**Kick-off: wooden wind-up walking robot kit**

A toy brand wants a small wooden robot that children build at home, wind up and watch walk across a table. The brand sells it under its own name; we develop it and have it made under contract. Plan for 50,000 kits a year.

**Who builds it.** A child of eight or over puts the wooden body together by hand, without glue, screws or tools. The robot must look like one from the front: head, arms, claws, antenna, printed surfaces.

**Size.** Built up, it stands on the brand's display step: at most 120 mm high, 110 mm wide and 40 mm deep. Mass at most 45 g.

**Walking.** On a smooth, level table, one full winding gives at least 200 mm of walking and lasts at least 20 seconds, without a fall. Wherever it stops, it stays standing on a board tilted by 5 degrees in any direction.

**Handling.** Children overwind, wind backward and lean on things. Allow for:
- fingers twisting the winding knob with 0.12 N m
- 10 N downward on the knob
- a hand pressing squarely on top of the body with 30 N

None of these may break it.

**Surroundings and safety.** Dry rooms. It must pass EN 71-1 for the stated age, with the spring and any gears out of reach of fingers.

**Price.** It sells for about 10 dollars, so the packed kit may cost us no more than 2.60 dollars. No repair service is planned: a failed unit is replaced.

Materials, processes and suppliers are open. Please come back with a layout, the reasons for it, and an honest list of what still needs testing.

---

## What a tall body asks of small feet

I expect about 33 g, with the centre of mass some 41 mm above the table. Staying up on a 5 degree board needs 41 × tan 5° = 3.6 mm of support beyond the centre line, even when only one foot is down. That shapes the feet. The 0.12 N m twist shapes the winder, because a spring this small needs only a fraction of it.

## Who builds the clockwork

| Layout | At the brief's limits | Verdict |
|---|---|---|
| Child fits gears between wooden plates | Wooden slots need 0.15 mm over the sheet; small gear teeth mesh barely 0.8 mm deep. The spring lies open. | Loses |
| Closed, finished motor; wooden body pushed round it | Gear centres lie in mouldings, and the spring is shut in | Chosen |

The motor is 13 mm thick and carries the legs on its two faces. The body hangs on it: a two-part wooden floor closes into grooves in the case, and a retainer higher up keeps the motor upright.

## Walking without toppling

Each leg has a round eye on an eccentric of 1.25 mm throw and a slot on a fixed guide pin. The two eccentrics stand half a turn apart.

| Guide pin above the crank | Rock of the leg | Swing at the sole |
|---|---|---|
| 8 mm | asin(1.25/8) = 9° | 1.25 × 37.2/8 = ±5.8 mm |
| 20.8 mm | 3.4° | 1.25 × 50/20.8 = ±3.0 mm |

The near pin would make a shorter motor, but it throws the soles almost twice as far under a tall body. I take the high pin, on a slim tower inside the torso. A foot lifts by 2.5 mm.

The soles start 6 mm from the centre line, so a plain sole would let the body drop toward the raised foot at each step. A bar at toe and heel therefore reaches 5.1 mm past the centre. Knob and shaft pull the centre of mass about 1 mm to the left, so the right foot holds up to atan(4.1/41) = 5.7°. The bars of both feet share the same space and circle round each other. I estimate that they pass at 0.6 mm.

## Spring, gears and pace

Lifting the robot takes 0.32 N × 1.25 mm = 0.4 N mm at the crank. The spring gives about 17 N mm fully wound; through 48:8 teeth that is 2.8 N mm, or about 2.3 after friction. The surplus starts the walk and fades as the spring runs down.

The winder takes 4.5 turns, which makes 27 crank turns. Geometry allows up to 12 mm a turn; I count on 9, so 243 mm.

An unchecked train would spend the spring in a rush. Two more gear stages (30:8 and 26:8, together 1:12.2) drive a five-pointed star that throws a pallet to and fro. The pallet's bob stands 8.9 mm from its pin, and its inertia should hold the crank to about 2 turns a second at first. Kept up, that pace would use the 27 turns in 13.5 s; my 30 s count on it slowing as the spring fades. Faster steps come near the rate at which the body rocks from side to side.

## A knob that can't be overwound

With the spring's outer end fixed, a 120 N mm twist would press the shaft's flat into the plastic knob at 3 × 120/(7 × 0.67²) = 115 MPa, well above acetal's strength. So the spring ends in a curl that lies in one of five recesses in its chamber. Once the coils are solid, the curl slips to the next recess at about 23 N mm. Turned backward, it rides up a ramp, but the clicks then drive the gears, and nothing slips if the legs are held. The knob then takes the same 115 MPa and fails. No kit goes out until a coupling slips backward before knob, clicks or gears break, and has survived 0.12 N m both ways with the legs held; it may add a moulding to the price. The model doesn't have this coupling yet. Two springy clicks let the knob wind while the main wheel stands still.

A 10 N lean at the knob's outer end bends the 1.8 mm shaft by 10 × 31.5 = 315 N mm, or 550 MPa, so the shaft is hardened steel. The nearer bearing takes 36 N on 1.8 × 0.8 mm, 25 MPa in ABS.

## Flat wood that holds by friction

All 27 wooden pieces come from 2.5 mm plywood. Slots are 2.65 mm wide for the thickest sheet, and tabs are 0.1 mm wider than their slots are long, so the cut edges grip. The floor decides the thickness. Under 30 N its narrowest strip, 2.0 mm wide behind the motor, carries 7.5 N at 13.2 mm from each side: 99 N mm, or 47 MPa. In 2 mm sheet it would be 73 MPa.

Laser cutting needs no tool per panel and leaves the 1 mm webs beside some slots whole. The face and the head's back share one shape, as do the head's top and floor.

## Pieces, materials and processes

| Pieces | Material | Process | What it asks of the shape |
|---|---|---|---|
| Body, head, arms, keys, discs | Plywood | Laser | Flat outlines, lead-ins on tabs |
| Case halves, partition | ABS | Injection moulding | 1.1 mm walls, 1° draft on the case |
| Legs | Black ABS | Injection moulding upright | Draft toward the top, hollow shoe |
| Wheels, ratchet, pallet, eccentrics, knob | Acetal | Injection moulding | Wheel, pinion and hub in one |
| Two shafts | Steel C45 | Cold heading, knurling, hardening, plating | Collars as stops, flats as keys |
| Mainspring | Spring steel | Coiling; ends annealed before bending | Hook inside, curl outside |
| Three gear pins | Steel | Bought, ISO 2338, 1 × 10 | Pressed in one half, trapped by the other |

The price decides the gears: brass wheels staked to cut pinions would double the pieces and add an operation to each. At 50,000 a year, moulds pay. The case snaps shut with two loops, so it needs no screws either.

There are no cables, cells or hoses.

## Building it, twice

**At the factory:** pins, mainspring and partition go into the spring half, then the winder, wheels and crank. The gear half snaps on. Legs, eccentrics and knob follow, and the motor walks once as a test.

**At home:** the floor halves close round the motor; only the front half has a notch for the motor's key, so the motor can't face backward. Back, retainer and sides follow. The left side drops over the winding shaft through a slot open at its lower edge; the 7.1 mm between panel and knob gives room for that. Then come chest, shoulder beam, arms, lid and head.

The wood can be pulled apart again. The motor is replaced whole.

## Check against the brief

| Target | Verdict |
|---|---|
| 120 × 110 × 40 mm | Met: about 108.5 high, 99 wide, 35 deep |
| 45 g | Met by estimate: 33 g; denser plywood adds about 5 g |
| No glue, screws or tools | To be tested, with children of eight; no joint needs glue, screws or tools, but the grip rests on a trial cut in each lot of sheet |
| Looks like a robot from the front | In part: head, arms, claws and antenna are drawn, but the surfaces are only painted; the print isn't in the model yet and must be added |
| Dry rooms | Suited by its materials: wood, plastics and plated or greased steel need no sealing there |
| 200 mm, 20 s, no fall | To be tested; estimate 243 mm and about 30 s, the last part at a crawl; if the crank averages more than 27/20 = 1.35 turns a second, the bob must be heavier |
| Stands at 5° | To be tested; 5.7° by estimate at the worst place, sideways on the right foot, without the legs' play; that must be worked in, and cut if less than 5° remains |
| 0.12 N m on the knob | Missed; winding, the curl slips at about 23 N mm, which is still to be tested, but a backward twist with the legs held loads knob, clicks and gears in full, and the knob fails at 115 MPa |
| 10 N on the knob | To be tested; 550 MPa in the shaft and 25 MPa in the bearing by calculation, but snaps and wood share the load |
| 30 N on the body | To be tested; on both feet, 47 MPa in the floor and 16 MPa in each crank bearing by calculation |
| EN 71-1 | To be tested; spring and gears are enclosed |
| 2.60 dollars | Not costed, which must be done before moulds are ordered; served by one sheet thickness, shared panels, one-piece gears and snaps |
| 50,000 a year | Not shown; 13 moulded shapes suit it, but for 27 × 50,000 = 1.35 million laser-cut pieces the cutting and assembly times have to be worked out |

**Weak spots still open.** The foot bars are 1.2 mm thick. Pressed with 30 N on one foot, they give way until the raised foot lands and shares the load; whether they spring back needs a test. Their strain by then must be calculated too, and the bars reshaped if ABS can't take it. The floor's rear strip is only 2.0 mm wide, as the back panel stands close behind the motor, so it needs a press test. The legs aren't made for hard sideways pulls; the floor should stop a leg pulled outward, and needs a stronger edge if a pull test shows otherwise. The pace matters too: if the pallet lets the crank run much above 2 turns a second, the robot may rock itself over.

design.py (build123d, millimetres) builds the pieces and their assembly, and ends with product, the parts list, where each made piece names the folder of its shop programs. Its other words: bodies: what moves as one, the first standing still; joins: how the copies of a body hold; joints: a tree, each at 0 in the pose drawn; flexible: thin and springy; loops: pins that close a linkage; couples: gears, screws, belts and cables; followers: pushed along until they touch; springs: their two ends; order: each copy with the way it comes from, and how far; show: about six seconds of the product at work; along: threaded on before the wire is fixed; pushed: stays until it is moved on; limbs: a latch, tab or flap that bends as part of its piece; yearly: how many are made in a year; spec: the ratings, loads, sizes and flows of such a product; drives: what moves each axis; balances: it walks, flies, swims or balances. Part 1 of 2:

FILE: design.py
"""Wooden wind-up robot: laser-cut plywood panels round a clockwork walker."""
import math

from build123d import *


# ---- Plywood: tabs are cut wider than their slots and hold without glue
PLY = 2.5
SLOT = PLY + 0.15  # takes the thickest sheet; a tab grips by its cut edges
GRIP = 0.1  # tab over slot, with the kerf set by a trial cut in each lot of sheet
LEAD = 0.3  # lead-in of tabs, pegs and bores

# ---- Torso; heights count from its lower edge
TORSO_Z = 13
TORSO_W, TORSO_H = 45, 46
TORSO_D = 35
SIDE_X = 18.5  # inner face of a side
CHEST_Y = PLY - TORSO_D / 2  # inner face
BACK_Y = 13.5  # inner face; the back stands between the sides
SIDE_TAB, SIDE_TAB_Z = 6.3, (4.4, 36.8)
MIDDLE_TAB = 7.4
LID_TAB, LID_TAB_Y = 7, 9.5
FLOOR_Z = 1.1
RETAINER_Z, RETAINER_RIM = 28.3, 3.8
SHELF_TAB, SHELF_TAB_Y = 5, 8.5  # floor and retainer in the sides
LEG_WINDOW, SHANK_WINDOW = (23.8, 20.6), (29, 9.4)  # 1 clear of the moving legs; the floor stops a leg that is pulled outward
FINGER_X, FINGER_W, FINGER_L = 15.2, 2.4, 3  # they join the floor's halves
POCKET_PLAY = 0.15  # round the motor
SHAFT_SLOT = 3.8

# ---- Shoulders and arms, the same left and right
SHOULDER_X, SHOULDER_Z, SHOULDER_R = 26, 49, 5.5
ARM_Y = -7.5  # between arm and beam
BEAM_RISE = 0.6
BEAM_WINDOW = (35.6, 6.6)
KEY_R, KEY_TAB = 4.7, 5
ARM_ANGLE, CLAW_ANGLE = 37.5, 30  # out from the vertical
UPPER_ARM_L, UPPER_ARM_W = 10.3, 6
FOREARM_W, ARM_STEP = 4.8, 0.8
WRIST_AT, WRIST_R = 19.9, 4.4
CLAW_NECK, CLAW_HEEL, CLAW_BELLY = (2, 2.6), (5.2, 5.8), (11.5, 6.1)  # along, across
CLAW_L, CLAW_TIP, CLAW_GAP = 16.3, 1, 5
CLAW_THROAT, CLAW_CROWN, CLAW_CORNER = 9.4, 0.8, 0.5

# ---- Neck and head; heights count from the head's lower edge
NECK_D = (19, 16)
NECK_TAB, NECK_PROUD = 8, 1.5
LID_Z = TORSO_Z + TORSO_H
HEAD_Z = LID_Z + 3 * PLY
HEAD_H, HEAD_INNER_D = 24.5, 10
BROW_W, JAW_W, JAW_H = 39, 42.8, 12
HEAD_SIDE_X = 14.8  # inner face
HEAD_SIDE_H, HEAD_TOP_Z, HEAD_TAB = 22.7, 19.1, 4.5
FACE_TAB, FACE_TAB_Z, FACE_TAB_PROUD = 7.4, 15.9, 0.5
EAR_Z, EAR_X, EAR_BAR_H = 11.3, 21.6, 10.8
SPINE_W, SPINE_WINDOW = 14, (28, 5.8)
EAR_D, EAR_TAB, EAR_PROUD = (15.2, 12.2), 7.3, 0.9
ANTENNA_FORK = 2.4  # its tab goes on through the head's top into the spine
ANTENNA_BASE = (18.5, 2.5)  # width, height
ANTENNA_ROOT = (11.4, 6.5)
ANTENNA_TIP = (2.7, 20.4)

# ---- Clockwork. Its pieces lie in the plane (y, z) about the winding shaft; their own z is the robot's x.
WIND_Z = 18
WIND_D = 1.8
CRANK_D = 1.2
PIN_D, PIN_L = 1, 10  # ISO 2338
RUN, WIND_RUN = 0.06, 0.07  # of the gear train's bearings; core pins are sized by trial shots, to 0.02
PLAY, END_PLAY = 0.2, 0.15  # between what only passes, and along the axes
PIN_TIGHT, GEAR_TIGHT, ECCENTRIC_TIGHT, WIND_TIGHT = 0.01, 0.02, 0.03, 0.04  # press fits; a knurl's crests stand 0.03 proud
DRAFT, FINE_DRAFT = 1, 0.6
CASE_X, WALL = 6.5, 1.1
PARTITION_X, PARTITION_T, PARTITION_INSET = -1.6, 1.1, 0.1  # the wood bears on the case halves only
PARTITION_WINDOW = [(-7, 12.6), (9.5, 12.6), (9.5, 21.4), (7, 21.4), (7, 24), (-7, 24)]  # off centre round the pins' bosses, so it fits one way only
GEAR_RIM_X, ROOM_X = PARTITION_X + PARTITION_T, CASE_X - WALL
PIN_BOSS_D, PIN_SEAT_L = 2.9, 3.7  # in the spring case
PIN_CUP_L = 0.7  # in the gear case; it traps a pin of 9.75 to 10.25
PIN_X = GEAR_RIM_X - PIN_SEAT_L
BELLY_R, CASE_NECK, CASE_CORNER = 11.4, 9, 0.8
SILL = TORSO_Z - WIND_Z + FLOOR_Z  # carries the floor, and with it the torso
LOW_LEDGE = SILL + SLOT  # the floor lies in the groove between the two
HIGH_LEDGE = TORSO_Z - WIND_Z + RETAINER_Z  # under the retainer
CASE_TOP = HIGH_LEDGE + PLY
LUG_REACH, LUG_H, SILL_H, SILL_CORNER = 13.3, 3.2, 1.4, 0.5  # low ledges and sills
TOWER_R, GUIDE_RISE, GUIDE_D = 1.9, 32, 2.4  # the legs' guide pins stand on a tower
GUIDE_SHOULDER_D, GUIDE_SHOULDER_L = 3.4, 0.5  # keeps a leg upright
ROOM_R, ROOM_CORNER = BELLY_R - WALL, 0.5
POCKET_W = 2 * CASE_X + POCKET_PLAY
PEG_D, PEG_L, PEG_PLAY = 1.4, 2.2, 0.12  # they locate the halves and take the shear between them
PEGS = [(side * (ROOM_R + LUG_REACH) / 2, LOW_LEDGE + LUG_H / 2) for side in (-1, 1)] + [(0, GUIDE_RISE)]

# Two loops on the spring case snap over ramps on the gear case
CATCH_RISE, CATCH_PLAY = 11, 0.1
RAMP_W, RAMP_L, RAMP_H = 4, 5.6, 0.65
LOOP_T, LOOP_RAIL, LOOP_BAR, LOOP_ROOT_L = 1, 1.6, 1.3, 3
LOOP_WINDOW = (RAMP_W + 2 * PLAY, PARTITION_T + RAMP_L + CATCH_PLAY)

# Gear train: 1 : 6 from spring to crank and 1 : 12.2 on to the escape wheel
MODULE, PRESSURE_ANGLE, SHIFT, TIP_CUT, BACKLASH = 0.4, 20, 0.35, 0.1, 0.06
PINION_TEETH, MAIN_TEETH, CRANK_TEETH, THIRD_TEETH = 8, 48, 30, 26
# The gears lie in three layers across the case
LAYER_A = (GEAR_RIM_X + END_PLAY, 2.1)
LAYER_B = (2.8, 4)  # star and pallet pass under its teeth with all end play taken up
LAYER_C = (4.4, ROOM_X - END_PLAY)
THIRD_BEARING, ESCAPE_BEARING, PALLET_BEARING = 121, 21, -10  # each from the axis before it
CRANK_HUB_D, CRANK_COLLAR_D, CRANK_COLLAR_L = 3.6, 2.1, 0.4  # the crank gear is pressed up to a collar
CRANK_COLLAR_X = LAYER_C[1] - CRANK_COLLAR_L

# Escapement
STAR_TEETH, STAR_R, STAR_ROOT_R, STAR_TIP_R = 5, 3.3, 1.7, 0.35
PALLET_REACH, NOSE_AT, NOSE_R = 5, 3.4, 0.5  # pivot and noses from the star's centre
NOSE_SPAN = 1.5 * 360 / STAR_TEETH
PALLET_ELBOW_R, PALLET_HUB_D, PALLET_SWING = 4.6, 2.7, 15
BOB_L, BOB_BEARING, BOB_R, BOB_ARM_W = 8.9, -88, 1.5, 2  # a long bob keeps the steps slower than the robot rocks from side to side

# Ratchet
RING_TEETH, RING_R, RING_DEPTH = 12, 7, 0.7
RING_MOUTH_R, RING_MOUTH_L = 8, 0.5  # a cone that closes the clicks as the wheel goes on
WEB_T, MAIN_HUB_D = 0.9, 4
CLICK_R, CLICK_W, CLICK_TIP_R = 6.8, 0.8, 7.75  # its tip springs to the root of a tooth, and the teeth prop its back under load
CLICK_ROOT_ANGLE, CLICK_TIP_ANGLE, CLICK_LASH = 140, 45, 0.3
SPOKE_W = 2.2
CLICK_HINGE_ANGLE, CLICK_LIFT = 128, 8  # where a click bends, and by how many degrees

# Mainspring, 393 long; fully wound it is strained by 0.7 %
ARBOR_D, ARBOR_NOSE = 5.6, 0.9  # its coned nose centres the inner coil and lifts the hook
WIND_COLLAR_D, WIND_COLLAR_L = 2.6, 0.5  # the arbor is pressed up to it
ARBOR_X = END_PLAY - ROOM_X
RIBBON_T, RIBBON_W = 0.15, 3.5
COIL_R, OPEN_COIL_R, COIL_PITCH, OPEN_HALF_COILS = 2.9, 3.6, 0.54, 18
HOOK_R, HOOK_L, CURL = 0.7, 0.3, 300  # both ends are annealed for these bends
TAIL_FREE_R = (11, 16)  # the last two half coils are formed wider than the chamber, and press on its wall with 2 N
# The curl at its outer end lies in one of five recesses of the chamber, behind an undercut flank. While coils are free it
# pulls along the wall and stays; once they are solid it is drawn inward and slips to the next recess, at about 23 N mm.
# Turned backward, it rides up the ramp.
CHAMBER_R, RECESSES, FIRST_LIP = 8.9, 5, 4
CHAMBER_SHOULDERS = (7, 4.2)  # where its wall leaves the case's, in front and behind
LAND_ANGLE, RAMP_ANGLE, UNDERCUT = 28, 30, 15
CURL_AT_R = 9.45
WIND_TURNS = 4.5

# ---- Legs and feet; heights count from the sole. The guide lies far above the crank, so a leg rocks by only 3.4 degrees.
THROW = 1.25  # a foot lifts by only 2.5, as a higher step rocks the tall body over
ECCENTRIC_D, FLANGE_D, FLANGE_T = 5.8, 7.6, 1
SHEAVE_X, FLANGE_X = CASE_X + 2 * END_PLAY, 8.9
CAP_D, CAP_L, CRANK_BORE_L = 3.2, 1.5, 3.7  # the crank shaft bottoms in a blind bore
CRANK_FLAT = 0.35  # from the axis
LEG_PLAY = 0.1  # in eye and slot
LEG_X, LEG_T = 6.6, 2.5  # at the sole
RIB_X, RIB_W, RIB_RUN_OUT = 11, 1.8, (26, 32)  # a rib along each edge, from the shoe past the eye
ANKLE_W, HIP_Z, SHANK_W, SHANK_Z = 13.2, 30.5, 6, 37
SHAFT_WINDOW_D, SHAFT_WINDOW_DROP = 6.6, 7.5  # round the winding shaft
SOLE_IN_X, SOLE_OUT_X, SOLE_T, SOLE_CORNER = 6, 17.7, 1.2, 4.5
TOE_Y, HEEL_Y = -12, 14.5
BAR_W, BAR_ROOT_R = 2.3, 1.2
BAR_REACH = 5.1  # past the centre line
SHOE = [(0.8, 17, -11.2, 13.7, 4), (2.2, 16.7, -10.9, 13.3, 4), (3.4, 15.9, -9.9, 12.4, 3.9), (4.4, 14.5, -8.5, 11, 3.5), (5.2, 12.4, -7.2, 9.1, 2.8), (5.7, 10.2, -6.3, 7.6, 1.6)]  # z, side, toe, heel, corner
SHOE_ROOM = [(-0.2, 15.8, -10, 12.5, 2.9), (1.8, 15.5, -9.7, 12.1, 2.9), (3.2, 14.5, -8.5, 11, 2.7), (4.4, 11.8, -6.6, 8.6, 2)]
SHOE_WALL = 1.2

# ---- Knob
KNOB_X = -28.1  # end of its hub
KNOB_D, KNOB_L, KNOB_EDGE, KNOB_BEVEL = 7.6, 7, 1.1, 0.5
KNOB_HUB_D, KNOB_HUB_L = 4.6, 2.5
KNOB_RIBS, KNOB_RIB_H, KNOB_RIB_R = 28, 0.12, 0.6
KNOB_BORE_L, KNOB_FLAT = 7.5, 0.6  # the flat counts from the axis
WIND_SHAFT_X = (KNOB_X - KNOB_BORE_L, CASE_X + 2 * LEAD)
CRANK_SHAFT_X = SHEAVE_X + CRANK_BORE_L
SHAFT_CHAMFER = 0.2
KNOB_FLAT_X, CRANK_FLAT_X = KNOB_X - SHAFT_CHAMFER, SHEAVE_X + SHAFT_CHAMFER  # where the flats begin

ON_BASE = (Align.CENTER, Align.CENTER, Align.MIN)


def polar(r, angle, centre=(0, 0)):
    return (centre[0] + r * math.cos(math.radians(angle)), centre[1] + r * math.sin(math.radians(angle)))


def turned(point, angle):
    return polar(math.hypot(*point), math.degrees(math.atan2(point[1], point[0])) + angle)


def centre_distance(teeth, other_teeth):
    return MODULE * (teeth + other_teeth) / 2


def meshed(angle, at, teeth, other_at, other_teeth):
    """The angle of a gear whose gap takes the tooth of one that stands at the given angle."""
    line = math.degrees(math.atan2(other_at[1] - at[1], other_at[0] - at[0]))
    return line + 180 + (180 - (angle - line) * teeth) / other_teeth


CRANK_RISE = centre_distance(MAIN_TEETH, PINION_TEETH)
MAIN_AT, CRANK_AT, GUIDE_AT = (0, 0), (0, CRANK_RISE), (0, GUIDE_RISE)
THIRD_AT = polar(centre_distance(CRANK_TEETH, PINION_TEETH), THIRD_BEARING, CRANK_AT)
ESCAPE_AT = polar(centre_distance(THIRD_TEETH, PINION_TEETH), ESCAPE_BEARING, THIRD_AT)
PALLET_AT = polar(PALLET_REACH, PALLET_BEARING, ESCAPE_AT)
PINS = [THIRD_AT, ESCAPE_AT, PALLET_AT]

CRANK_ANGLE = meshed(0, MAIN_AT, MAIN_TEETH, CRANK_AT, PINION_TEETH)
THIRD_ANGLE = meshed(CRANK_ANGLE, CRANK_AT, CRANK_TEETH, THIRD_AT, PINION_TEETH)
ESCAPE_ANGLE = meshed(THIRD_ANGLE, THIRD_AT, THIRD_TEETH, ESCAPE_AT, PINION_TEETH)

LIPS = [FIRST_LIP + k * 360 / RECESSES for k in range(RECESSES)]
CURL_R = HOOK_R + RIBBON_T / 2
SPRING_ANGLE = 180 + FIRST_LIP + UNDERCUT - math.degrees(math.asin((CHAMBER_R * math.sin(math.radians(UNDERCUT)) + CURL_R) / CURL_AT_R))  # the curl lies on its flank
COIL_ENDS = [COIL_R, COIL_R] + [OPEN_COIL_R + k * COIL_PITCH / 2 for k in range(OPEN_HALF_COILS)] + [CHAMBER_R - RIBBON_T, CURL_AT_R - HOOK_R]  # from the axis
COIL_RADII = [(a + b) / 2 for a, b in zip(COIL_ENDS, COIL_ENDS[1:])]
COIL_CENTRES = [(-1) ** k * (end - r) for k, (end, r) in enumerate(zip(COIL_ENDS, COIL_RADII))]
CURL_AT = (-CURL_AT_R, 0)
INNER_TIP = (COIL_R - HOOK_R - HOOK_L, HOOK_R)
CLICK_T = LAYER_A[1] - WEB_T - END_PLAY - LAYER_A[0]
RIBBON_X = (PARTITION_X - ROOM_X - RIBBON_W) / 2

SHAFT_Z, EYE_Z, GUIDE_Z = [WIND_Z + rise - THROW for rise in (0, CRANK_RISE, GUIDE_RISE)]  # on a leg
GUIDE_TRAVEL = 2 * (THROW + PLAY)


# ================================================================ plywood
def tab(width, length=PLY):
    """A tab for a slot of that width; it stands on the origin and points along +y."""
    half = (width + GRIP) / 2
    with BuildSketch() as outline:
        Polygon((-half, 0), (half, 0), (half, length - LEAD), (half - LEAD, length), (LEAD - half, length), (-half, length - LEAD), align=None)
    return outline.sketch


def make_chest():
    with BuildPart() as chest:
        with BuildSketch():
            Rectangle(TORSO_W, TORSO_H, align=(Align.CENTER, Align.MIN))
            with Locations((0, TORSO_H)):
                add(tab(MIDDLE_TAB))
            with Locations([(side * (SIDE_X + PLY / 2), z) for side in (-1, 1) for z in SIDE_TAB_Z]):
                Rectangle(SLOT, SIDE_TAB, mode=Mode.SUBTRACT)
            with Locations((0, FLOOR_Z + PLY / 2)):
                Rectangle(MIDDLE_TAB, SLOT, mode=Mode.SUBTRACT)
        extrude(amount=PLY)
    return chest.part


def make_back():
    """Tabbed into both sides and the lid"""
    with BuildPart() as back:
        with BuildSketch():
            Rectangle(2 * SIDE_X, TORSO_H, align=(Align.CENTER, Align.MIN))
            with Locations((0, TORSO_H)):
                add(tab(MIDDLE_TAB))
            for side in (-1, 1):
                with Locations([(side * SIDE_X, z) for z in SIDE_TAB_Z]):
                    add(tab(SIDE_TAB), rotation=-side * 90)
            with Locations((0, FLOOR_Z + PLY / 2)):
                Rectangle(MIDDLE_TAB, SLOT, mode=Mode.SUBTRACT)
        extrude(amount=PLY)
    return back.part


def side_outline():
    with BuildSketch() as outline:
        with Locations((CHEST_Y, 0)):
            Rectangle(TORSO_D - PLY, TORSO_H, align=Align.MIN)
        with Locations([(CHEST_Y, z) for z in SIDE_TAB_Z]):
            add(tab(SIDE_TAB), rotation=90)
        with Locations([(end * LID_TAB_Y, TORSO_H) for end in (-1, 1)]):
            add(tab(LID_TAB))
        with Locations([(BACK_Y + PLY / 2, z) for z in SIDE_TAB_Z]):
            Rectangle(SLOT, SIDE_TAB, mode=Mode.SUBTRACT)
        with Locations((-SHELF_TAB_Y, FLOOR_Z + PLY / 2), (SHELF_TAB_Y, FLOOR_Z + PLY / 2), (0, RETAINER_Z + PLY / 2)):
            Rectangle(SHELF_TAB, SLOT, mode=Mode.SUBTRACT)
        with Locations((ARM_Y + PLY / 2, SHOULDER_Z + BEAM_RISE - TORSO_Z)):
            Rectangle(SLOT, 2 * SHOULDER_R - GRIP, mode=Mode.SUBTRACT)
    return outline.sketch


def make_plain_side():
    with BuildPart() as side:
        extrude(side_outline(), amount=PLY)
    return side.part


def make_knob_side():
    """It drops over the winding shaft."""
    with BuildPart() as side:
        extrude(side_outline(), amount=PLY)
        with BuildSketch():
            SlotCenterToCenter(2 * (WIND_Z - TORSO_Z), SHAFT_SLOT, rotation=90)
        extrude(amount=PLY, mode=Mode.SUBTRACT)
    return side.part


def make_lid():
    with BuildPart() as lid:
        with BuildSketch():
            Rectangle(2 * (SIDE_X + PLY), TORSO_D)
            with Locations((0, CHEST_Y - PLY / 2), (0, BACK_Y + PLY / 2)):
                Rectangle(MIDDLE_TAB, SLOT, mode=Mode.SUBTRACT)
            with GridLocations(2 * SIDE_X + PLY, 2 * LID_TAB_Y, 2, 2):
                Rectangle(SLOT, LID_TAB, mode=Mode.SUBTRACT)
            Rectangle(NECK_TAB, SLOT, mode=Mode.SUBTRACT)
        extrude(amount=PLY)
    return lid.part


def floor_half(depth):
    """Two halves close round the motor, in its grooves."""
    with BuildSketch() as outline:
        Rectangle(2 * SIDE_X, depth, align=(Align.CENTER, Align.MIN))
        for side in (-1, 1):
            with Locations((side * SIDE_X, SHELF_TAB_Y)):
                add(tab(SHELF_TAB), rotation=-side * 90)
        with Locations((0, depth)):
            add(tab(MIDDLE_TAB))
        Rectangle(POCKET_W, 2 * BELLY_R + POCKET_PLAY, mode=Mode.SUBTRACT)
        Rectangle(*LEG_WINDOW, mode=Mode.SUBTRACT)
    return outline.sketch


def make_front_floor():
    """Only this half has a notch for the motor's key, so the motor can only face the chest."""
    with BuildPart() as floor:
        with BuildSketch():
            add(floor_half(-CHEST_Y))
            Rectangle(2 * (PLAY - PARTITION_X), 2 * LUG_REACH + POCKET_PLAY, mode=Mode.SUBTRACT)
            with GridLocations(2 * FINGER_X, 0, 2, 1):
                add(tab(FINGER_W, FINGER_L), rotation=180)
        extrude(amount=PLY)
    return floor.part


def make_rear_floor():
    with BuildPart() as floor:
        with BuildSketch():
            add(floor_half(BACK_Y))
            with GridLocations(2 * FINGER_X, 0, 2, 1):
                Rectangle(FINGER_W, 2 * (FINGER_L + PLAY), mode=Mode.SUBTRACT)
        extrude(amount=PLY)
    return floor.part


def make_motor_retainer():
    """It keeps the motor upright and takes the winding torque; the floor carries the torso"""
    with BuildPart() as retainer:
        with BuildSketch():
            quarter = [(SIDE_X, SHELF_TAB / 2 + PLY / 2), (POCKET_W / 2 + RETAINER_RIM / 4, CASE_NECK + RETAINER_RIM)]
            half = quarter + [(-x, y) for x, y in quarter[::-1]]
            Polygon(*half, *[(-x, -y) for x, y in half], align=None)
            for side in (-1, 1):
                with Locations((side * SIDE_X, 0)):
                    add(tab(SHELF_TAB), rotation=-side * 90)
            Rectangle(POCKET_W, 2 * CASE_NECK + POCKET_PLAY, mode=Mode.SUBTRACT)
            SlotOverall(*SHANK_WINDOW, mode=Mode.SUBTRACT)
        extrude(amount=PLY)
    return retainer.part


def make_shoulder_beam():
    with BuildPart() as beam:
        with BuildSketch():
            SlotCenterToCenter(2 * SHOULDER_X, 2 * SHOULDER_R)
            SlotOverall(*BEAM_WINDOW, mode=Mode.SUBTRACT)
            with Locations([(side * SHOULDER_X, -BEAM_RISE) for side in (-1, 1)]):
                Rectangle(SLOT, KEY_TAB, mode=Mode.SUBTRACT)
        extrude(amount=PLY)
    return beam.part


def claw_outline():
    """About the wrist, with the jaws along +x."""
    gap = CLAW_GAP / 2
    with BuildSketch() as outline:
        with BuildLine():
            Polyline((CLAW_NECK[0], 0), CLAW_NECK, CLAW_HEEL)
            ThreePointArc(CLAW_HEEL, CLAW_BELLY, (CLAW_L, gap + CLAW_TIP))
            Polyline((CLAW_L, gap + CLAW_TIP), (CLAW_L, gap), (CLAW_THROAT, gap))
            mirror(about=Plane.XZ)
            ThreePointArc((CLAW_THROAT, gap), (CLAW_THROAT - CLAW_CROWN, 0), (CLAW_THROAT, -gap))
        make_face()
        fillet(outline.vertices().filter_by_position(Axis.X, CLAW_HEEL[0], CLAW_L), CLAW_CORNER)
    return outline.sketch


def make_arm():
    """About the shoulder; its flat bears on the torso's side and keeps the beam in place."""
    with BuildPart() as arm:
        with BuildSketch():
            Circle(SHOULDER_R)
            with Locations(Rot(0, 0, ARM_ANGLE - 90)):
                half = [(0, UPPER_ARM_W / 2), (UPPER_ARM_L, UPPER_ARM_W / 2), (UPPER_ARM_L + ARM_STEP, FOREARM_W / 2), (WRIST_AT, FOREARM_W / 2)]
                Polygon(*[(u, -v) for u, v in half], *half[::-1], align=None)
            with Locations(polar(WRIST_AT, ARM_ANGLE - 90)):
                Circle(WRIST_R)
                add(claw_outline(), rotation=CLAW_ANGLE - 90)
            split(bisect_by=Plane.YZ.offset(SIDE_X + PLY - SHOULDER_X))
            Rectangle(SLOT, KEY_TAB, mode=Mode.SUBTRACT)
        extrude(amount=PLY)
    return arm.part


def make_shoulder_key():
    with BuildPart() as key:
        with BuildSketch():
            Circle(KEY_R)
            split(bisect_by=Plane.XZ)
            add(tab(KEY_TAB, 2 * PLY))
        extrude(amount=PLY)
    return key.part


def slotted_disc(diameter, slot):
    with BuildPart() as disc:
        with BuildSketch():
            Circle(diameter / 2)
            Rectangle(slot, SLOT, mode=Mode.SUBTRACT)
        extrude(amount=PLY)
    return disc.part


def make_large_neck_disc():
    return slotted_disc(NECK_D[0], NECK_TAB)


def make_small_neck_disc():
    return slotted_disc(NECK_D[1], NECK_TAB)


def make_large_ear_disc():
    return slotted_disc(EAR_D[0], EAR_TAB)


def make_small_ear_disc():
    return slotted_disc(EAR_D[1], EAR_TAB)


def make_face_panel():
    with BuildPart() as face:
        with BuildSketch():
            Rectangle(BROW_W, HEAD_H, align=(Align.CENTER, Align.MIN))
            Rectangle(JAW_W, JAW_H, align=(Align.CENTER, Align.MIN))
            with Locations([(side * (HEAD_SIDE_X + PLY / 2), FACE_TAB_Z) for side in (-1, 1)]):
                Rectangle(SLOT, FACE_TAB, mode=Mode.SUBTRACT)
        extrude(amount=PLY)
    return face.part


def make_head_side():
    with BuildPart() as side:
        with BuildSketch():
            Rectangle(HEAD_INNER_D, HEAD_SIDE_H, align=(Align.CENTER, Align.MIN))
            for end in (-1, 1):
                with Locations((end * HEAD_INNER_D / 2, FACE_TAB_Z)):
                    add(tab(FACE_TAB, PLY + FACE_TAB_PROUD), rotation=-end * 90)
            with Locations((0, PLY / 2), (0, HEAD_TOP_Z + PLY / 2)):
                Rectangle(HEAD_TAB, SLOT, mode=Mode.SUBTRACT)
            with Locations((0, EAR_Z)):
                Rectangle(SLOT, EAR_BAR_H - GRIP, mode=Mode.SUBTRACT)
        extrude(amount=PLY)
    return side.part


def make_head_plate():
    """Top and floor of the head."""
    with BuildPart() as plate:
        with BuildSketch():
            Rectangle(2 * HEAD_SIDE_X, HEAD_INNER_D)
            for side in (-1, 1):
                with Locations((side * HEAD_SIDE_X, 0)):
                    add(tab(HEAD_TAB), rotation=-side * 90)
            Rectangle(NECK_TAB, SLOT, mode=Mode.SUBTRACT)
        extrude(amount=PLY)
    return plate.part


def make_head_spine():
    """Ear bar and neck key in one. The head's top and floor bear on its shoulders"""
    with BuildPart() as spine:
        with BuildSketch():
            with Locations((0, PLY)):
                Rectangle(SPINE_W, HEAD_TOP_Z - PLY, align=(Align.CENTER, Align.MIN))
                add(tab(NECK_TAB, 4 * PLY + NECK_PROUD), rotation=180)
            with Locations((0, EAR_Z)):
                Rectangle(2 * EAR_X, EAR_BAR_H)
                SlotOverall(*SPINE_WINDOW, mode=Mode.SUBTRACT)
            with Locations((0, HEAD_TOP_Z)):
                Rectangle(NECK_TAB, 2 * ANTENNA_FORK, mode=Mode.SUBTRACT)
            for side in (-1, 1):
                with Locations((side * EAR_X, EAR_Z)):
                    add(tab(EAR_TAB, 2 * PLY + EAR_PROUD), rotation=-side * 90)
        extrude(amount=PLY)
    return spine.part


def make_antenna():
    with BuildPart() as antenna:
        with BuildSketch():
            half = [(ANTENNA_ROOT[0] / 2, 0), (ANTENNA_ROOT[0] / 2, ANTENNA_ROOT[1]), (ANTENNA_TIP[0] / 2, ANTENNA_TIP[1])]
            Polygon(*half, *[(-x, y) for x, y in half[::-1]], align=None)
            Rectangle(*ANTENNA_BASE, align=(Align.CENTER, Align.MIN))
            add(tab(NECK_TAB, PLY + ANTENNA_FORK - LEAD), rotation=180)
        extrude(amount=PLY)
    return antenna.part


# ================================================================ motor case
def case_outline(sills=True):
    """A round belly, a body with a groove for the floor and ledges for the retainer, a neck, and the tower."""
    with BuildSketch() as outline:
        Circle(BELLY_R)
        for half_w, low, high in ((BELLY_R, SILL - SILL_H, HIGH_LEDGE), (LUG_REACH, LOW_LEDGE, LOW_LEDGE + LUG_H), (CASE_NECK, 0, CASE_TOP)):
            with Locations((0, low)):
                RectangleRounded(2 * half_w, high - low, CASE_CORNER, align=(Align.CENTER, Align.MIN))
        if sills:
            with Locations((0, SILL)):
                RectangleRounded(2 * LUG_REACH, SILL_H, SILL_CORNER, align=(Align.CENTER, Align.MAX))
        add(link_outline(MAIN_AT, GUIDE_AT, 2 * TOWER_R))
    return outline.sketch


def case_room():
    """Inside the walls, with a channel up the tower."""
    steps = [(ROOM_R, HIGH_LEDGE - WALL), (CASE_NECK - WALL, CASE_TOP - WALL), (TOWER_R - WALL, GUIDE_RISE - TOWER_R), (0, 0)]
    with BuildSketch() as room:
        with BuildLine():
            FilletPolyline((ROOM_R, 0), *[(y, z) for (wide, z), (narrow, _) in zip(steps, steps[1:]) for y in (wide, narrow)], radius=ROOM_CORNER)
            mirror(about=Plane.YZ)
            CenterArc((0, 0), ROOM_R, 180, 180)
        make_face()
    return room.sketch


def spring_chamber():
    """From each lip a land, a ramp and the floor of a recess lead to the undercut flank of the next."""
    lean = UNDERCUT - math.degrees(math.asin(CHAMBER_R * math.sin(math.radians(UNDERCUT)) / ROOM_R))
    with BuildSketch() as chamber:
        with BuildLine():
            for lip in LIPS:
                ramp, next_lip = lip + LAND_ANGLE, lip + 360 / RECESSES
                CenterArc((0, 0), CHAMBER_R, lip, LAND_ANGLE)
                TangentArc(polar(CHAMBER_R, ramp), polar(ROOM_R, ramp + RAMP_ANGLE), tangent=polar(1, ramp + 90))
                CenterArc((0, 0), ROOM_R, ramp + RAMP_ANGLE, next_lip + lean - ramp - RAMP_ANGLE)
                Line(polar(ROOM_R, next_lip + lean), polar(CHAMBER_R, next_lip))
        make_face()
    return chamber.sketch


def chamber_outside():
    """Its wall follows the recesses at the top, under the crank shaft, and is one with the belly below."""
    with BuildSketch() as outside:
        add(spring_chamber())
        offset(amount=WALL)
        Polygon((-BELLY_R, -BELLY_R), (BELLY_R, -BELLY_R), (BELLY_R, CHAMBER_SHOULDERS[1]), (-BELLY_R, CHAMBER_SHOULDERS[0]), align=None)
    return outside.sketch


def bore(diameter, depth, flat=None):
    """A hole from z = 0 upward, with a lead-in at its mouth; a flat on +y makes it a D."""
    r = diameter / 2
    land = flat or r
    with BuildPart() as hole:
        Cylinder(r, depth, align=ON_BASE)
        if flat:
            split(bisect_by=Plane.XZ.offset(-flat))
        Cone(r + LEAD, land, r + LEAD - land, align=ON_BASE)
    return hole.part


def drafted(outline, height, angle=DRAFT):
    """A prism on z = 0 that narrows upward."""
    with BuildPart() as prism:
        extrude(outline, amount=height, dir=(0, 0, 1))
        draft(prism.faces().filter_by(Plane.XY, reverse=True), Plane.XY, angle)
    return prism.part


def drafted_block(x, y, width, height):
    """A prism from x[0] to x[1] and about y."""
    with BuildSketch() as outline:
        with Locations((x[0], y)):
            Rectangle(x[1] - x[0], width, align=(Align.MIN, Align.CENTER))
    return drafted(outline.sketch, height, FINE_DRAFT)


def tray(depth, rooms):
    """A case half from its rim at z = 0, with the bearings of both shafts and a leg's guide pin."""
    with BuildPart() as case:
        add(drafted(case_outline(), depth))
        for room in rooms.faces():
            add(drafted(room, depth - WALL), mode=Mode.SUBTRACT)
        with Locations((*GUIDE_AT, depth)):
            Cylinder(GUIDE_SHOULDER_D / 2, GUIDE_SHOULDER_L, align=ON_BASE)
            Cylinder(GUIDE_D / 2, FLANGE_X - CASE_X, align=ON_BASE)
        chamfer(case.edges().sort_by(Axis.Z)[-1], LEAD)
        for at, bearing in ((MAIN_AT, WIND_D + WIND_RUN), (CRANK_AT, CRANK_D + RUN)):
            with Locations((*at, depth - WALL)):
                add(bore(bearing, WALL), mode=Mode.SUBTRACT)
        with Locations(PEGS):
            add(drafted(disc_outline(PEG_D + PEG_PLAY), depth - WALL, FINE_DRAFT), mode=Mode.SUBTRACT)
            Cone(PEG_D / 2 + LEAD, PEG_D / 2, LEAD, align=ON_BASE, mode=Mode.SUBTRACT)
    return case.part


def ramp_shadow(proud):
    return drafted_block((BELLY_R - WALL / 2, BELLY_R + proud), CATCH_RISE, RAMP_W, RAMP_L)


def catch_ramp():
    """On the +x wall: it rises from the rim and ends in a square catch face."""
    with BuildPart() as ramp:
        add(ramp_shadow(WALL))
        split(bisect_by=Plane((BELLY_R, 0, 0), z_dir=(RAMP_L, 0, -RAMP_H)), keep=Keep.BOTTOM)
    return ramp.part


def loop_window():
    """On the +x side, hanging from the rim's outer edge."""
    return Pos(0, 2 * CATCH_RISE) * Rot(180, 0, 0) * drafted_block((BELLY_R, BELLY_R + 2 * LOOP_T), CATCH_RISE, *LOOP_WINDOW)


def catch_loop():
    """Two rails and a bar that reach past the rim on the +x side."""
    inner = BELLY_R + CATCH_PLAY
    with BuildPart() as loop:
        add(drafted_block((inner, inner + LOOP_T), -CATCH_RISE, LOOP_WINDOW[0] + 2 * LOOP_RAIL, LOOP_WINDOW[1] + LOOP_BAR), rotation=(180, 0, 0))
        add(loop_window(), mode=Mode.SUBTRACT)
        for side in (-1, 1):
            add(drafted_block((BELLY_R - WALL / 2, inner + LOOP_T), CATCH_RISE + side * (LOOP_WINDOW[0] + LOOP_RAIL) / 2, LOOP_RAIL, LOOP_ROOT_L))
    return loop.part


def both_sides(feature):
    return [feature, feature.mirror(Plane.YZ)]


def make_gear_case():
    depth = CASE_X - GEAR_RIM_X
    with BuildPart() as case:
        add(tray(depth, case_room()))
        add(both_sides(catch_ramp()))
        with Locations([(*at, depth - WALL) for at in PINS]):
            add(bore(PIN_D + RUN, PIN_CUP_L), mode=Mode.SUBTRACT)
    return case.part


def make_spring_case():
    """It faces the other way. The gear pins are pressed into three bosses, whose ends are the wheels' thrust faces."""
    depth = CASE_X + PARTITION_X
    with BuildSketch() as rooms:
        add(case_room())
        add(chamber_outside(), mode=Mode.SUBTRACT)
        fillet(rooms.vertices().filter_by_position(Axis.Y, 0, ROOM_R).filter_by(lambda corner: math.isclose(abs(corner.X), ROOM_R)), ROOM_CORNER)
        add(spring_chamber())
        mirror(about=Plane.YZ, mode=Mode.REPLACE)
    with BuildPart() as case:
        add(tray(depth, rooms.sketch))
        add(both_sides(catch_loop()))
        with Locations([(-y, z, -PARTITION_T) for y, z in PINS]):
            add(drafted(disc_outline(PIN_BOSS_D), ROOM_X + GEAR_RIM_X, -DRAFT))
            add(bore(PIN_D - PIN_TIGHT, PIN_SEAT_L), mode=Mode.SUBTRACT)
    return case.part


def make_partition():
    """It parts spring and gears, guides the shafts in, and carries the pegs that line up both case halves."""
    with BuildPart() as partition:
        with BuildSketch():
            add(case_outline(sills=False))
            offset(amount=-PARTITION_INSET)
            with Locations((0, SILL)):  # the key: it fills the front groove
                RectangleRounded(LUG_REACH - PARTITION_INSET, SLOT + LUG_H / 2, CASE_CORNER, align=(Align.MAX, Align.MIN))
            with BuildLine():
                FilletPolyline(*PARTITION_WINDOW, radius=CASE_CORNER, close=True)
            make_face(mode=Mode.SUBTRACT)
        extrude(amount=PARTITION_T)
        with Locations([(y, z, PARTITION_T / 2) for y, z in PEGS]):
            Cylinder(PEG_D / 2, 2 * PEG_L + PARTITION_T)
        levels = partition.edges().group_by(Axis.Z)
        chamfer(levels[0] + levels[-1], LEAD)
        for at, shaft in ((MAIN_AT, ARBOR_D), (CRANK_AT, CRANK_D)):
            with Locations((*at, PARTITION_T)):
                add(bore(shaft + PLAY, PARTITION_T), rotation=(180, 0, 0), mode=Mode.SUBTRACT)
    return partition.part


# ================================================================ gear train
def gear_outline(teeth, shift=0):
    """An involute spur gear with a tooth on +x; a pinion's tips are shortened to keep a land."""
    alpha = math.radians(PRESSURE_ANGLE)
    pitch_r = MODULE * teeth / 2
    base_r, root_r = pitch_r * math.cos(alpha), pitch_r + MODULE * (shift - 1.25)
    tip_r = pitch_r + MODULE * (1 + shift - TIP_CUT * (shift > 0))
    thickness = MODULE * (math.pi / 2 + 2 * shift * math.tan(alpha)) - BACKLASH

    def half_angle(r):
        roll = math.acos(min(base_r / r, 1))
        return math.degrees(thickness / (2 * pitch_r) + math.tan(alpha) - alpha - math.tan(roll) + roll)

    start_r = max(base_r, root_r)
    flank = (start_r, (start_r + tip_r) / 2, tip_r)
    with BuildSketch() as outline:
        with BuildLine():
            for k in range(teeth):
                middle = k * 360 / teeth
                for side in (-1, 1):
                    ThreePointArc([polar(r, middle + side * half_angle(r)) for r in flank])
                    if root_r < start_r:
                        Line([polar(r, middle + side * half_angle(r)) for r in (root_r, start_r)])
                CenterArc((0, 0), tip_r, middle - half_angle(tip_r), 2 * half_angle(tip_r))
                CenterArc((0, 0), root_r, middle + half_angle(root_r), 360 / teeth - 2 * half_angle(root_r))
        make_face()
    return outline.sketch


def disc_outline(diameter):
    with BuildSketch() as outline:
        Circle(diameter / 2)
    return outline.sketch


def stepped_blank(steps):
    """One moulding of (outline, from, to) steps along its axis."""
    with BuildPart() as blank:
        for outline, start, end in steps:
            extrude(Plane.XY.offset(start) * outline, amount=end - start, dir=(0, 0, 1))
    return blank.part


def loose_wheel(steps):
    """It runs on a gear pin."""
    with BuildPart() as wheel:
        add(stepped_blank(steps))
        with Locations((0, 0, LAYER_A[0])):
            add(bore(PIN_D + RUN, CASE_X), mode=Mode.SUBTRACT)
    return wheel.part


def make_main_wheel():
    """It runs loose on the winding shaft; the clicks drive it by the saw teeth in its recess."""
    with BuildPart() as wheel:
        add(stepped_blank([(gear_outline(MAIN_TEETH, -SHIFT), *LAYER_A), (disc_outline(MAIN_HUB_D), LAYER_A[1], LAYER_C[1])]))
        with BuildSketch(Plane.XY.offset(LAYER_A[0])):
            faces_at = [CLICK_TIP_ANGLE + k * 360 / RING_TEETH for k in range(RING_TEETH)]
            Polygon(*[polar(r, angle) for angle in faces_at for r in (RING_R, RING_R + RING_DEPTH)], align=None)
        extrude(amount=LAYER_A[1] - LAYER_A[0] - WEB_T, mode=Mode.SUBTRACT)
        with Locations((0, 0, LAYER_A[0])):
            Cone(RING_MOUTH_R, CLICK_R, RING_MOUTH_L, align=ON_BASE, mode=Mode.SUBTRACT)
        with Locations((0, 0, LAYER_A[1] - WEB_T)):
            add(bore(WIND_D + WIND_RUN, CASE_X), mode=Mode.SUBTRACT)
    return wheel.part


def make_crank_gear():
    """Only the thick wheel and hub grip the shaft; the thin pinion slips over it unstrained."""
    with BuildPart() as gear:
        add(stepped_blank([(gear_outline(PINION_TEETH, SHIFT), LAYER_A[0], LAYER_B[0]), (gear_outline(CRANK_TEETH, -SHIFT), *LAYER_B), (disc_outline(CRANK_HUB_D), LAYER_B[1], CRANK_COLLAR_X)]))
        with Locations((0, 0, CRANK_COLLAR_X)):
            add(bore(CRANK_D - GEAR_TIGHT, CASE_X), rotation=(180, 0, 0), mode=Mode.SUBTRACT)
        with Locations((0, 0, LAYER_A[0])):
            Cylinder((CRANK_D + GEAR_TIGHT) / 2, LAYER_B[0] - LAYER_A[0], align=ON_BASE, mode=Mode.SUBTRACT)
    return gear.part


def make_third_wheel():
    return loose_wheel([(gear_outline(PINION_TEETH, SHIFT), LAYER_A[0], LAYER_C[0]), (gear_outline(THIRD_TEETH, -SHIFT), *LAYER_C)])


def make_escape_wheel():
    with BuildSketch() as star:
        corners = [polar((STAR_R, STAR_ROOT_R)[k % 2] - STAR_TIP_R, k * 180 / STAR_TEETH) for k in range(2 * STAR_TEETH)]
        Polygon(*corners, align=None)
        offset(amount=STAR_TIP_R)
    return loose_wheel([(star.sketch, *LAYER_A), (gear_outline(PINION_TEETH, SHIFT), LAYER_A[1], LAYER_C[1])])


def link_outline(start, end, width):
    with BuildSketch() as outline:
        SlotCenterPoint(((start[0] + end[0]) / 2, (start[1] + end[1]) / 2), end, width)
    return outline.sketch


def make_pallet():
    """The star wheel, on its -x side, throws the two noses out in turn; the bob's inertia sets the pace."""
    star_at, bob_at = (-PALLET_REACH, 0), polar(BOB_L, BOB_BEARING)
    with BuildSketch() as anchor:
        for side in (-1, 1):
            nose, elbow = [polar(r, side * NOSE_SPAN / 2, star_at) for r in (NOSE_AT, PALLET_ELBOW_R)]
            add(link_outline(nose, elbow, 2 * NOSE_R))
            add(link_outline((0, 0), elbow, 2 * NOSE_R))
        add(link_outline((0, 0), bob_at, BOB_ARM_W))
        with Locations(bob_at):
            Circle(BOB_R)
    return loose_wheel([(disc_outline(PALLET_HUB_D), LAYER_A[0], LAYER_C[1]), (anchor.sketch, *LAYER_A)])


# ================================================================ winder
def click_outline():
    """A spoke, and the springy click that follows the ring from its end and then runs straight into a saw tooth."""
    tip_angle, reach = CLICK_TIP_ANGLE + CLICK_LASH, math.degrees(math.acos(CLICK_R / CLICK_TIP_R))
    knee_angle = tip_angle + reach
    with BuildSketch() as outline:
        with BuildLine():
            for r in (CLICK_R, CLICK_R - CLICK_W):
                CenterArc((0, 0), r, knee_angle, CLICK_ROOT_ANGLE - knee_angle)
            Polyline(polar(CLICK_R, knee_angle), polar(CLICK_TIP_R, tip_angle), polar(CLICK_TIP_R * (1 - CLICK_W / CLICK_R), tip_angle), polar(CLICK_R - CLICK_W, knee_angle))
            Line(polar(CLICK_R, CLICK_ROOT_ANGLE), polar(CLICK_R - CLICK_W, CLICK_ROOT_ANGLE))
        make_face()
        add(spoke_outline(), rotation=CLICK_ROOT_ANGLE)
    return outline.sketch


def spoke_outline():
    with BuildSketch() as spoke:
        Rectangle(CLICK_TIP_R, SPOKE_W, align=Align.MIN)
        Circle(CLICK_R, mode=Mode.INTERSECT)
    return spoke.sketch


def hook_groove():
    """A notch on +x with a round lip for the spring's inner hook, which rides out of it if the knob is turned backward."""
    lip_r, floor = HOOK_R - RIBBON_T / 2, INNER_TIP[0] - END_PLAY
    with BuildSketch() as groove:
        with BuildLine():
            Polyline((COIL_R - HOOK_R, lip_r), (floor, lip_r), (floor, ARBOR_D), (ARBOR_D, ARBOR_D), (ARBOR_D, 0), (COIL_R - HOOK_R + lip_r, 0))
            CenterArc((COIL_R - HOOK_R, 0), lip_r, 0, 90)
        make_face()
    return groove.sketch


def make_ratchet():
    """The spring's arbor, with two clicks that slip while the knob winds."""
    with BuildPart() as ratchet:
        with Locations((0, 0, LAYER_A[0])):
            add(drafted(disc_outline(ARBOR_D), LAYER_A[0] - ARBOR_X, FINE_DRAFT), rotation=(180, 0, 0))
        chamfer(ratchet.edges().sort_by(Axis.Z)[0], ARBOR_NOSE)
        with BuildSketch(Plane.XY.offset(LAYER_A[0])):
            Circle(ARBOR_D / 2)
            for turn in (0, 180):
                add(click_outline(), rotation=turn)
        extrude(amount=CLICK_T)
        with BuildSketch(Plane.XY.offset(PARTITION_X)):
            add(hook_groove(), rotation=SPRING_ANGLE)
        extrude(amount=-CASE_X, mode=Mode.SUBTRACT)
        with Locations((0, 0, ARBOR_X)):
            Cylinder((WIND_COLLAR_D + PLAY / 2) / 2, WIND_COLLAR_L, align=ON_BASE, mode=Mode.SUBTRACT)
        with Locations((0, 0, ARBOR_X + WIND_COLLAR_L)):
            add(bore(WIND_D - WIND_TIGHT, CASE_X), mode=Mode.SUBTRACT)
    return ratchet.part


def curl_tip(skin=0):
    return polar(HOOK_R - skin, CURL, CURL_AT)


def make_mainspring():
    """A ribbon in half coils, run down: the inner hook lies on +x; the last coil presses on the chamber's wall and curls outward on -x."""
    skins = (-RIBBON_T / 2, RIBBON_T / 2)
    with BuildPart() as spring:
        with BuildSketch():
            with BuildLine():
                for skin in skins:
                    Line((INNER_TIP[0], HOOK_R + skin), (COIL_R - HOOK_R, HOOK_R + skin))
                    CenterArc((COIL_R - HOOK_R, 0), HOOK_R + skin, 90, -90)
                    for k, (centre, r) in enumerate(zip(COIL_CENTRES, COIL_RADII)):
                        CenterArc((centre, 0), r + skin, -180 * (k % 2), -180)
                    CenterArc(CURL_AT, HOOK_R - skin, 0, CURL)
                Line([(INNER_TIP[0], HOOK_R + skin) for skin in skins])
                Line([curl_tip(skin) for skin in skins])
            make_face()
        extrude(amount=RIBBON_W)
    return spring.part


def wire_shaft(diameter, start, end, lead=SHAFT_CHAMFER):
    with BuildPart() as shaft:
        extrude(Plane.XY.offset(start) * disc_outline(diameter), amount=end - start)
        chamfer(shaft.edges().filter_by(GeomType.CIRCLE), lead)
    return shaft.part


def headed_shaft(diameter, ends, collar, flat, flats):
    """collar: its diameter, start and length; flats: from and to of each flat on +y."""
    with BuildPart() as shaft:
        add(wire_shaft(diameter, *ends))
        with Locations((0, 0, collar[1])):
            Cylinder(collar[0] / 2, collar[2], align=ON_BASE)
        for start, end in flats:
            with Locations((0, flat, start)):
                Box(diameter, diameter, end - start, align=(Align.CENTER, Align.MIN, Align.MIN), mode=Mode.SUBTRACT)
    return shaft.part


WINDING_SHAFT = (WIND_D, WIND_SHAFT_X, (WIND_COLLAR_D, ARBOR_X, WIND_COLLAR_L), KNOB_FLAT, [(WIND_SHAFT_X[0], KNOB_FLAT_X)])
CRANK_SHAFT = (CRANK_D, (-CRANK_SHAFT_X, CRANK_SHAFT_X), (CRANK_COLLAR_D, CRANK_COLLAR_X, CRANK_COLLAR_L), CRANK_FLAT, [(-CRANK_SHAFT_X, -CRANK_FLAT_X), (CRANK_FLAT_X, CRANK_SHAFT_X)])


def make_winding_shaft():
    """Knurled under the ratchet; a flat keys the knob, as a knurl would not pass the bearing."""
    return headed_shaft(*WINDING_SHAFT)


def make_crank_shaft():
    """Knurled under the gear's hub. Both flats lie on one side, which sets the two like eccentrics half a turn apart."""
    return headed_shaft(*CRANK_SHAFT)

def make_gear_pin():
    """ISO 2338 dowel."""
    return wire_shaft(PIN_D, 0, PIN_L, PIN_D / 10)


def make_knob():
    """From the end of its hub outward; finely ribbed for the fingers."""
    with BuildSketch() as ribs:
        Polygon(*[polar(KNOB_D / 2 - k % 2 * KNOB_RIB_H, k * 180 / KNOB_RIBS) for k in range(2 * KNOB_RIBS)], align=None)
        fillet(ribs.vertices(), KNOB_RIB_R)
    with BuildPart() as knob:
        with Locations((0, 0, KNOB_HUB_L + KNOB_BEVEL)):
            add(drafted(ribs.sketch, KNOB_L - KNOB_BEVEL, FINE_DRAFT))
        with BuildSketch(Plane.XZ) as crown:
            Rectangle(KNOB_D / 2 + KNOB_RIB_H, KNOB_HUB_L + KNOB_L, align=Align.MIN)
            fillet(crown.vertices().group_by(Axis.Y)[-1].sort_by(Axis.X)[-1], KNOB_EDGE)
        revolve(axis=Axis.Z, mode=Mode.INTERSECT)
        with Locations((0, 0, KNOB_HUB_L)):
            Cone(KNOB_D / 2 - KNOB_RIB_H - KNOB_BEVEL, KNOB_D / 2 - KNOB_RIB_H, KNOB_BEVEL, align=ON_BASE)
        Cylinder(KNOB_HUB_D / 2, KNOB_HUB_L, align=ON_BASE)
        chamfer(knob.edges().group_by(Axis.Z)[0], LEAD)
        add(bore(WIND_D - WIND_TIGHT, KNOB_BORE_L, KNOB_FLAT - WIND_TIGHT / 2), mode=Mode.SUBTRACT)
    return knob.part


# ================================================================ legs
def make_eccentric():
    """About the crank shaft, from the case outward; the sheave lies toward +x, square to the bore's flat."""
    sheave_l = FLANGE_X - SHEAVE_X
    with BuildPart() as eccentric:
        with Locations((THROW, 0)):
            Cylinder(ECCENTRIC_D / 2, sheave_l, align=ON_BASE)
        chamfer(eccentric.edges().sort_by(Axis.Z)[0], LEAD)
        with Locations((THROW, 0, sheave_l)):
            Cylinder(FLANGE_D / 2, FLANGE_T, align=ON_BASE)
        with Locations((0, 0, sheave_l + FLANGE_T)):
            Cylinder(CAP_D / 2, CAP_L, align=ON_BASE)
        add(bore(CRANK_D - ECCENTRIC_TIGHT, CRANK_BORE_L, CRANK_FLAT - ECCENTRIC_TIGHT / 2), mode=Mode.SUBTRACT)
    return eccentric.part


def shoe_section(z, side, toe, heel, corner):
    """A level section of the shoe; it runs on past the leg's inner face."""
    with BuildSketch(Plane.XY.offset(z)) as section:
        with Locations((0, toe)):
            RectangleRounded(2 * side, heel - toe, corner, align=(Align.CENTER, Align.MIN))
    return section.sketch


def leaning(x, angle):
    """An upright plane at x that leans outward by a draft angle."""
    return Plane((x, 0, 0), x_dir=(0, 1, 0), z_dir=(1, 0, -math.tan(math.radians(angle))))


def sole_plate():
    """The sole, with a bar at toe and heel that lets the robot stand on this foot alone."""
    half_l = (HEEL_Y - TOE_Y) / 2
    bar_y = half_l - BAR_W
    with BuildPart() as plate:
        with BuildSketch(Plane((0, TOE_Y + half_l, 0))):
            with BuildLine():
                FilletPolyline((BAR_W / 2 - BAR_REACH, half_l), (SOLE_OUT_X, half_l), (SOLE_OUT_X, 0), radius=SOLE_CORNER)
                CenterArc((BAR_W / 2 - BAR_REACH, bar_y + BAR_W / 2), BAR_W / 2, 90, 180)
                FilletPolyline((BAR_W / 2 - BAR_REACH, bar_y), (SOLE_IN_X, bar_y), (SOLE_IN_X, 0), radius=BAR_ROOT_R)
                mirror(about=Plane.XZ)
            make_face()
        extrude(amount=SOLE_T)
        fillet(plate.faces().sort_by(Axis.Z)[-1].edges(), SOLE_T / 2)
    return plate.part


def shoe_body(rows, inner_x):
    with BuildPart() as shoe:
        loft([shoe_section(*row) for row in rows])
        split(bisect_by=leaning(inner_x, FINE_DRAFT))
    return shoe.part


def leg_blade():
    """A channel from the shoe past the eye, then narrowing to a flat shank; every face has draft toward the top."""
    slope, head_z = math.tan(math.radians(FINE_DRAFT)), GUIDE_Z + GUIDE_TRAVEL / 2
    head = polar(SHANK_W / 2, FINE_DRAFT, (0, head_z))
    edge = [(ANKLE_W / 2, SOLE_T), (ANKLE_W / 2 - slope * (HIP_Z - SOLE_T), HIP_Z), (head[0] + slope * (head[1] - SHANK_Z), SHANK_Z), head]
    with BuildPart() as blade:
        with BuildSketch(Plane.YZ):
            with BuildLine():
                Polyline(*[(-y, z) for y, z in edge[::-1]], *edge)
                ThreePointArc(head, (0, head_z + SHANK_W / 2), (-head[0], head[1]))
            make_face()
        extrude(amount=SOLE_OUT_X, dir=(1, 0, 0))
        with BuildSketch(Plane.XZ):
            outer = [(RIB_X, 0), (RIB_X, RIB_RUN_OUT[0]), (LEG_X + LEG_T, RIB_RUN_OUT[1]), (LEG_X + LEG_T, LID_Z)]
            Polygon((LEG_X, 0), *[(x - slope * z, z) for x, z in outer], (LEG_X + slope * LID_Z, LID_Z), align=None)
        extrude(amount=ANKLE_W, both=True, mode=Mode.INTERSECT)
        with BuildSketch(leaning(LEG_X + LEG_T, -FINE_DRAFT)):
            Trapezoid(ANKLE_W - 2 * RIB_W + 2 * slope * LID_Z, LID_Z, 90 - FINE_DRAFT, rotation=180, align=(Align.CENTER, Align.MAX))
        extrude(amount=RIB_X, mode=Mode.SUBTRACT)
    return blade.part


def leg_openings():
    """A window round the winding shaft, the eye for the eccentric, and the slot for the guide pin."""
    with BuildSketch() as openings:
        add(link_outline((0, SHAFT_Z - SHAFT_WINDOW_DROP), (0, SHAFT_Z), SHAFT_WINDOW_D))
        with Locations((0, EYE_Z)):
            Circle((ECCENTRIC_D + LEG_PLAY) / 2)
        with Locations((0, GUIDE_Z)):
            SlotCenterToCenter(GUIDE_TRAVEL, GUIDE_D + LEG_PLAY, rotation=90)
    return openings.sketch


def make_right_leg():
    """From the robot's centre plane and the sole; the shoe is hollow underneath."""
    with BuildPart() as leg:
        add(sole_plate())
        add(shoe_body(SHOE, LEG_X))
        add(leg_blade())
        add(shoe_body(SHOE_ROOM, LEG_X + SHOE_WALL), mode=Mode.SUBTRACT)
        extrude(Plane.YZ * leg_openings(), amount=SOLE_OUT_X, dir=(1, 0, 0), mode=Mode.SUBTRACT)
    return leg.part


def make_left_leg():
    with BuildPart() as leg:
        add(make_right_leg())
        mirror(about=Plane.YZ, mode=Mode.REPLACE)
    return leg.part


# ================================================================ assembly
def facing(y, x=0, z=0):
    """A panel that faces forward, from y to y + PLY."""
    return Pos(x, y + PLY, z) * Rot(90, 0, 0)


def sideways(x, y=0, z=0):
    """A piece whose own x, y and z lie along the robot's y, z and x."""
    return Pos(x, y, z) * Plane.YZ.location


def on_axis(at=MAIN_AT, angle=0, x=0):
    return sideways(x, at[0], WIND_Z + at[1]) * Rot(0, 0, angle)


def axis_point(at=MAIN_AT, x=0):
    return [x, at[0], WIND_Z + at[1]]


HALF_TURN, FLIP = Rot(0, 0, 180), Rot(0, 180, 0)

if __name__ == "__main__":
    arm, shoulder_key = make_arm(), make_shoulder_key()
    face, head_side, head_plate = make_face_panel(), make_head_side(), make_head_plate()
    large_ear_disc, small_ear_disc = make_large_ear_disc(), make_small_ear_disc()
    eccentric, gear_pin = make_eccentric(), make_gear_pin()
    both = (HALF_TURN, Location())
    assembly = Compound(children=[
        facing(CHEST_Y - PLY, z=TORSO_Z) * make_chest(),  # Chest-1
        facing(BACK_Y, z=TORSO_Z) * make_back(),  # Back-1
        sideways(-SIDE_X - PLY, z=TORSO_Z) * make_knob_side(),  # Knob side-1
        sideways(SIDE_X, z=TORSO_Z) * make_plain_side(),  # Plain side-1
        Pos(0, 0, LID_Z) * make_lid(),  # Lid-1
        HALF_TURN * Pos(0, 0, TORSO_Z + FLOOR_Z) * make_front_floor(),  # Front floor-1
        Pos(0, 0, TORSO_Z + FLOOR_Z) * make_rear_floor(),  # Rear floor-1
        Pos(0, 0, TORSO_Z + RETAINER_Z) * make_motor_retainer(),  # Motor retainer-1
        facing(ARM_Y, z=SHOULDER_Z + BEAM_RISE) * make_shoulder_beam(),  # Shoulder beam-1
        facing(ARM_Y - 2 * PLY, -SHOULDER_X, SHOULDER_Z) * FLIP * arm,  # Arm-1
        facing(ARM_Y - PLY, SHOULDER_X, SHOULDER_Z) * arm,  # Arm-2
        *[sideways(side * SHOULDER_X - PLY / 2, ARM_Y - PLY, SHOULDER_Z) * Rot(0, 0, -90) * shoulder_key for side in (-1, 1)],  # Shoulder key
        Pos(0, 0, LID_Z + PLY) * make_large_neck_disc(),  # Large neck disc-1
        Pos(0, 0, LID_Z + 2 * PLY) * make_small_neck_disc(),  # Small neck disc-1
        facing(-PLY / 2, z=HEAD_Z) * make_head_spine(),  # Head spine-1
        *[Pos(0, 0, HEAD_Z + z) * head_plate for z in (0, HEAD_TOP_Z)],  # Head plate
        *[turn * sideways(HEAD_SIDE_X, z=HEAD_Z) * head_side for turn in both],  # Head side
        facing(-HEAD_INNER_D / 2 - PLY, z=HEAD_Z) * face,  # Face-1
        facing(HEAD_INNER_D / 2, z=HEAD_Z) * face,  # Head back-1
        facing(-PLY / 2, z=HEAD_Z + HEAD_TOP_Z + PLY) * make_antenna(),  # Antenna-1
        *[turn * sideways(EAR_X, z=HEAD_Z + EAR_Z) * Rot(0, 0, 90) * large_ear_disc for turn in both],  # Large ear disc
        *[turn * sideways(EAR_X + PLY, z=HEAD_Z + EAR_Z) * Rot(0, 0, 90) * small_ear_disc for turn in both],  # Small ear disc
        on_axis(x=GEAR_RIM_X) * make_gear_case(),  # Gear case-1
        on_axis(x=PARTITION_X) * make_partition(),  # Partition-1
        on_axis(x=PARTITION_X) * FLIP * make_spring_case(),  # Spring case-1
        *[on_axis(at, x=PIN_X) * gear_pin for at in PINS],  # Gear pin
        on_axis(angle=SPRING_ANGLE, x=RIBBON_X) * make_mainspring(),  # Mainspring-1
        on_axis() * make_winding_shaft(),  # Winding shaft-1
        on_axis() * make_ratchet(),  # Ratchet-1
        on_axis(x=KNOB_X) * FLIP * make_knob(),  # Knob-1
        on_axis() * make_main_wheel(),  # Main wheel-1
        on_axis(CRANK_AT, 90) * make_crank_shaft(),  # Crank shaft-1
        on_axis(CRANK_AT, CRANK_ANGLE) * make_crank_gear(),  # Crank gear-1
        on_axis(THIRD_AT, THIRD_ANGLE) * make_third_wheel(),  # Third wheel-1
        on_axis(ESCAPE_AT, ESCAPE_ANGLE) * make_escape_wheel(),  # Escape wheel-1
        on_axis(PALLET_AT, PALLET_BEARING) * make_pallet(),  # Pallet-1
        HALF_TURN * on_axis(CRANK_AT, -90, SHEAVE_X) * eccentric,  # Eccentric-1
        on_axis(CRANK_AT, 90, SHEAVE_X) * eccentric,  # Eccentric-2
        make_left_leg(),  # Left leg-1
        Pos(0, 0, 2 * THROW) * make_right_leg(),  # Right leg-1
    ])

X, LEFT, FRONT, BACK, ABOVE, BELOW = [1, 0, 0], [-1, 0, 0], [0, -1, 0], [0, 1, 0], [0, 0, 1], [0, 0, -1]
BLUE, PALE_BLUE = "#58b7d3 paint", "#a6d0f0 paint"
BARE, CHARRED = "maple", "walnut"
ESCAPE_RATIO = CRANK_TEETH * THIRD_TEETH / PINION_TEETH**2


def made(folder, material, finish):
    return {"folder": folder, "material": material, "finish": finish}


def hinge(name, at, on="frame", x=0, **more):
    return {"name": name, "type": "hinge", "on": on, "moves": name, "at": axis_point(at, x), "axis": X, **more}
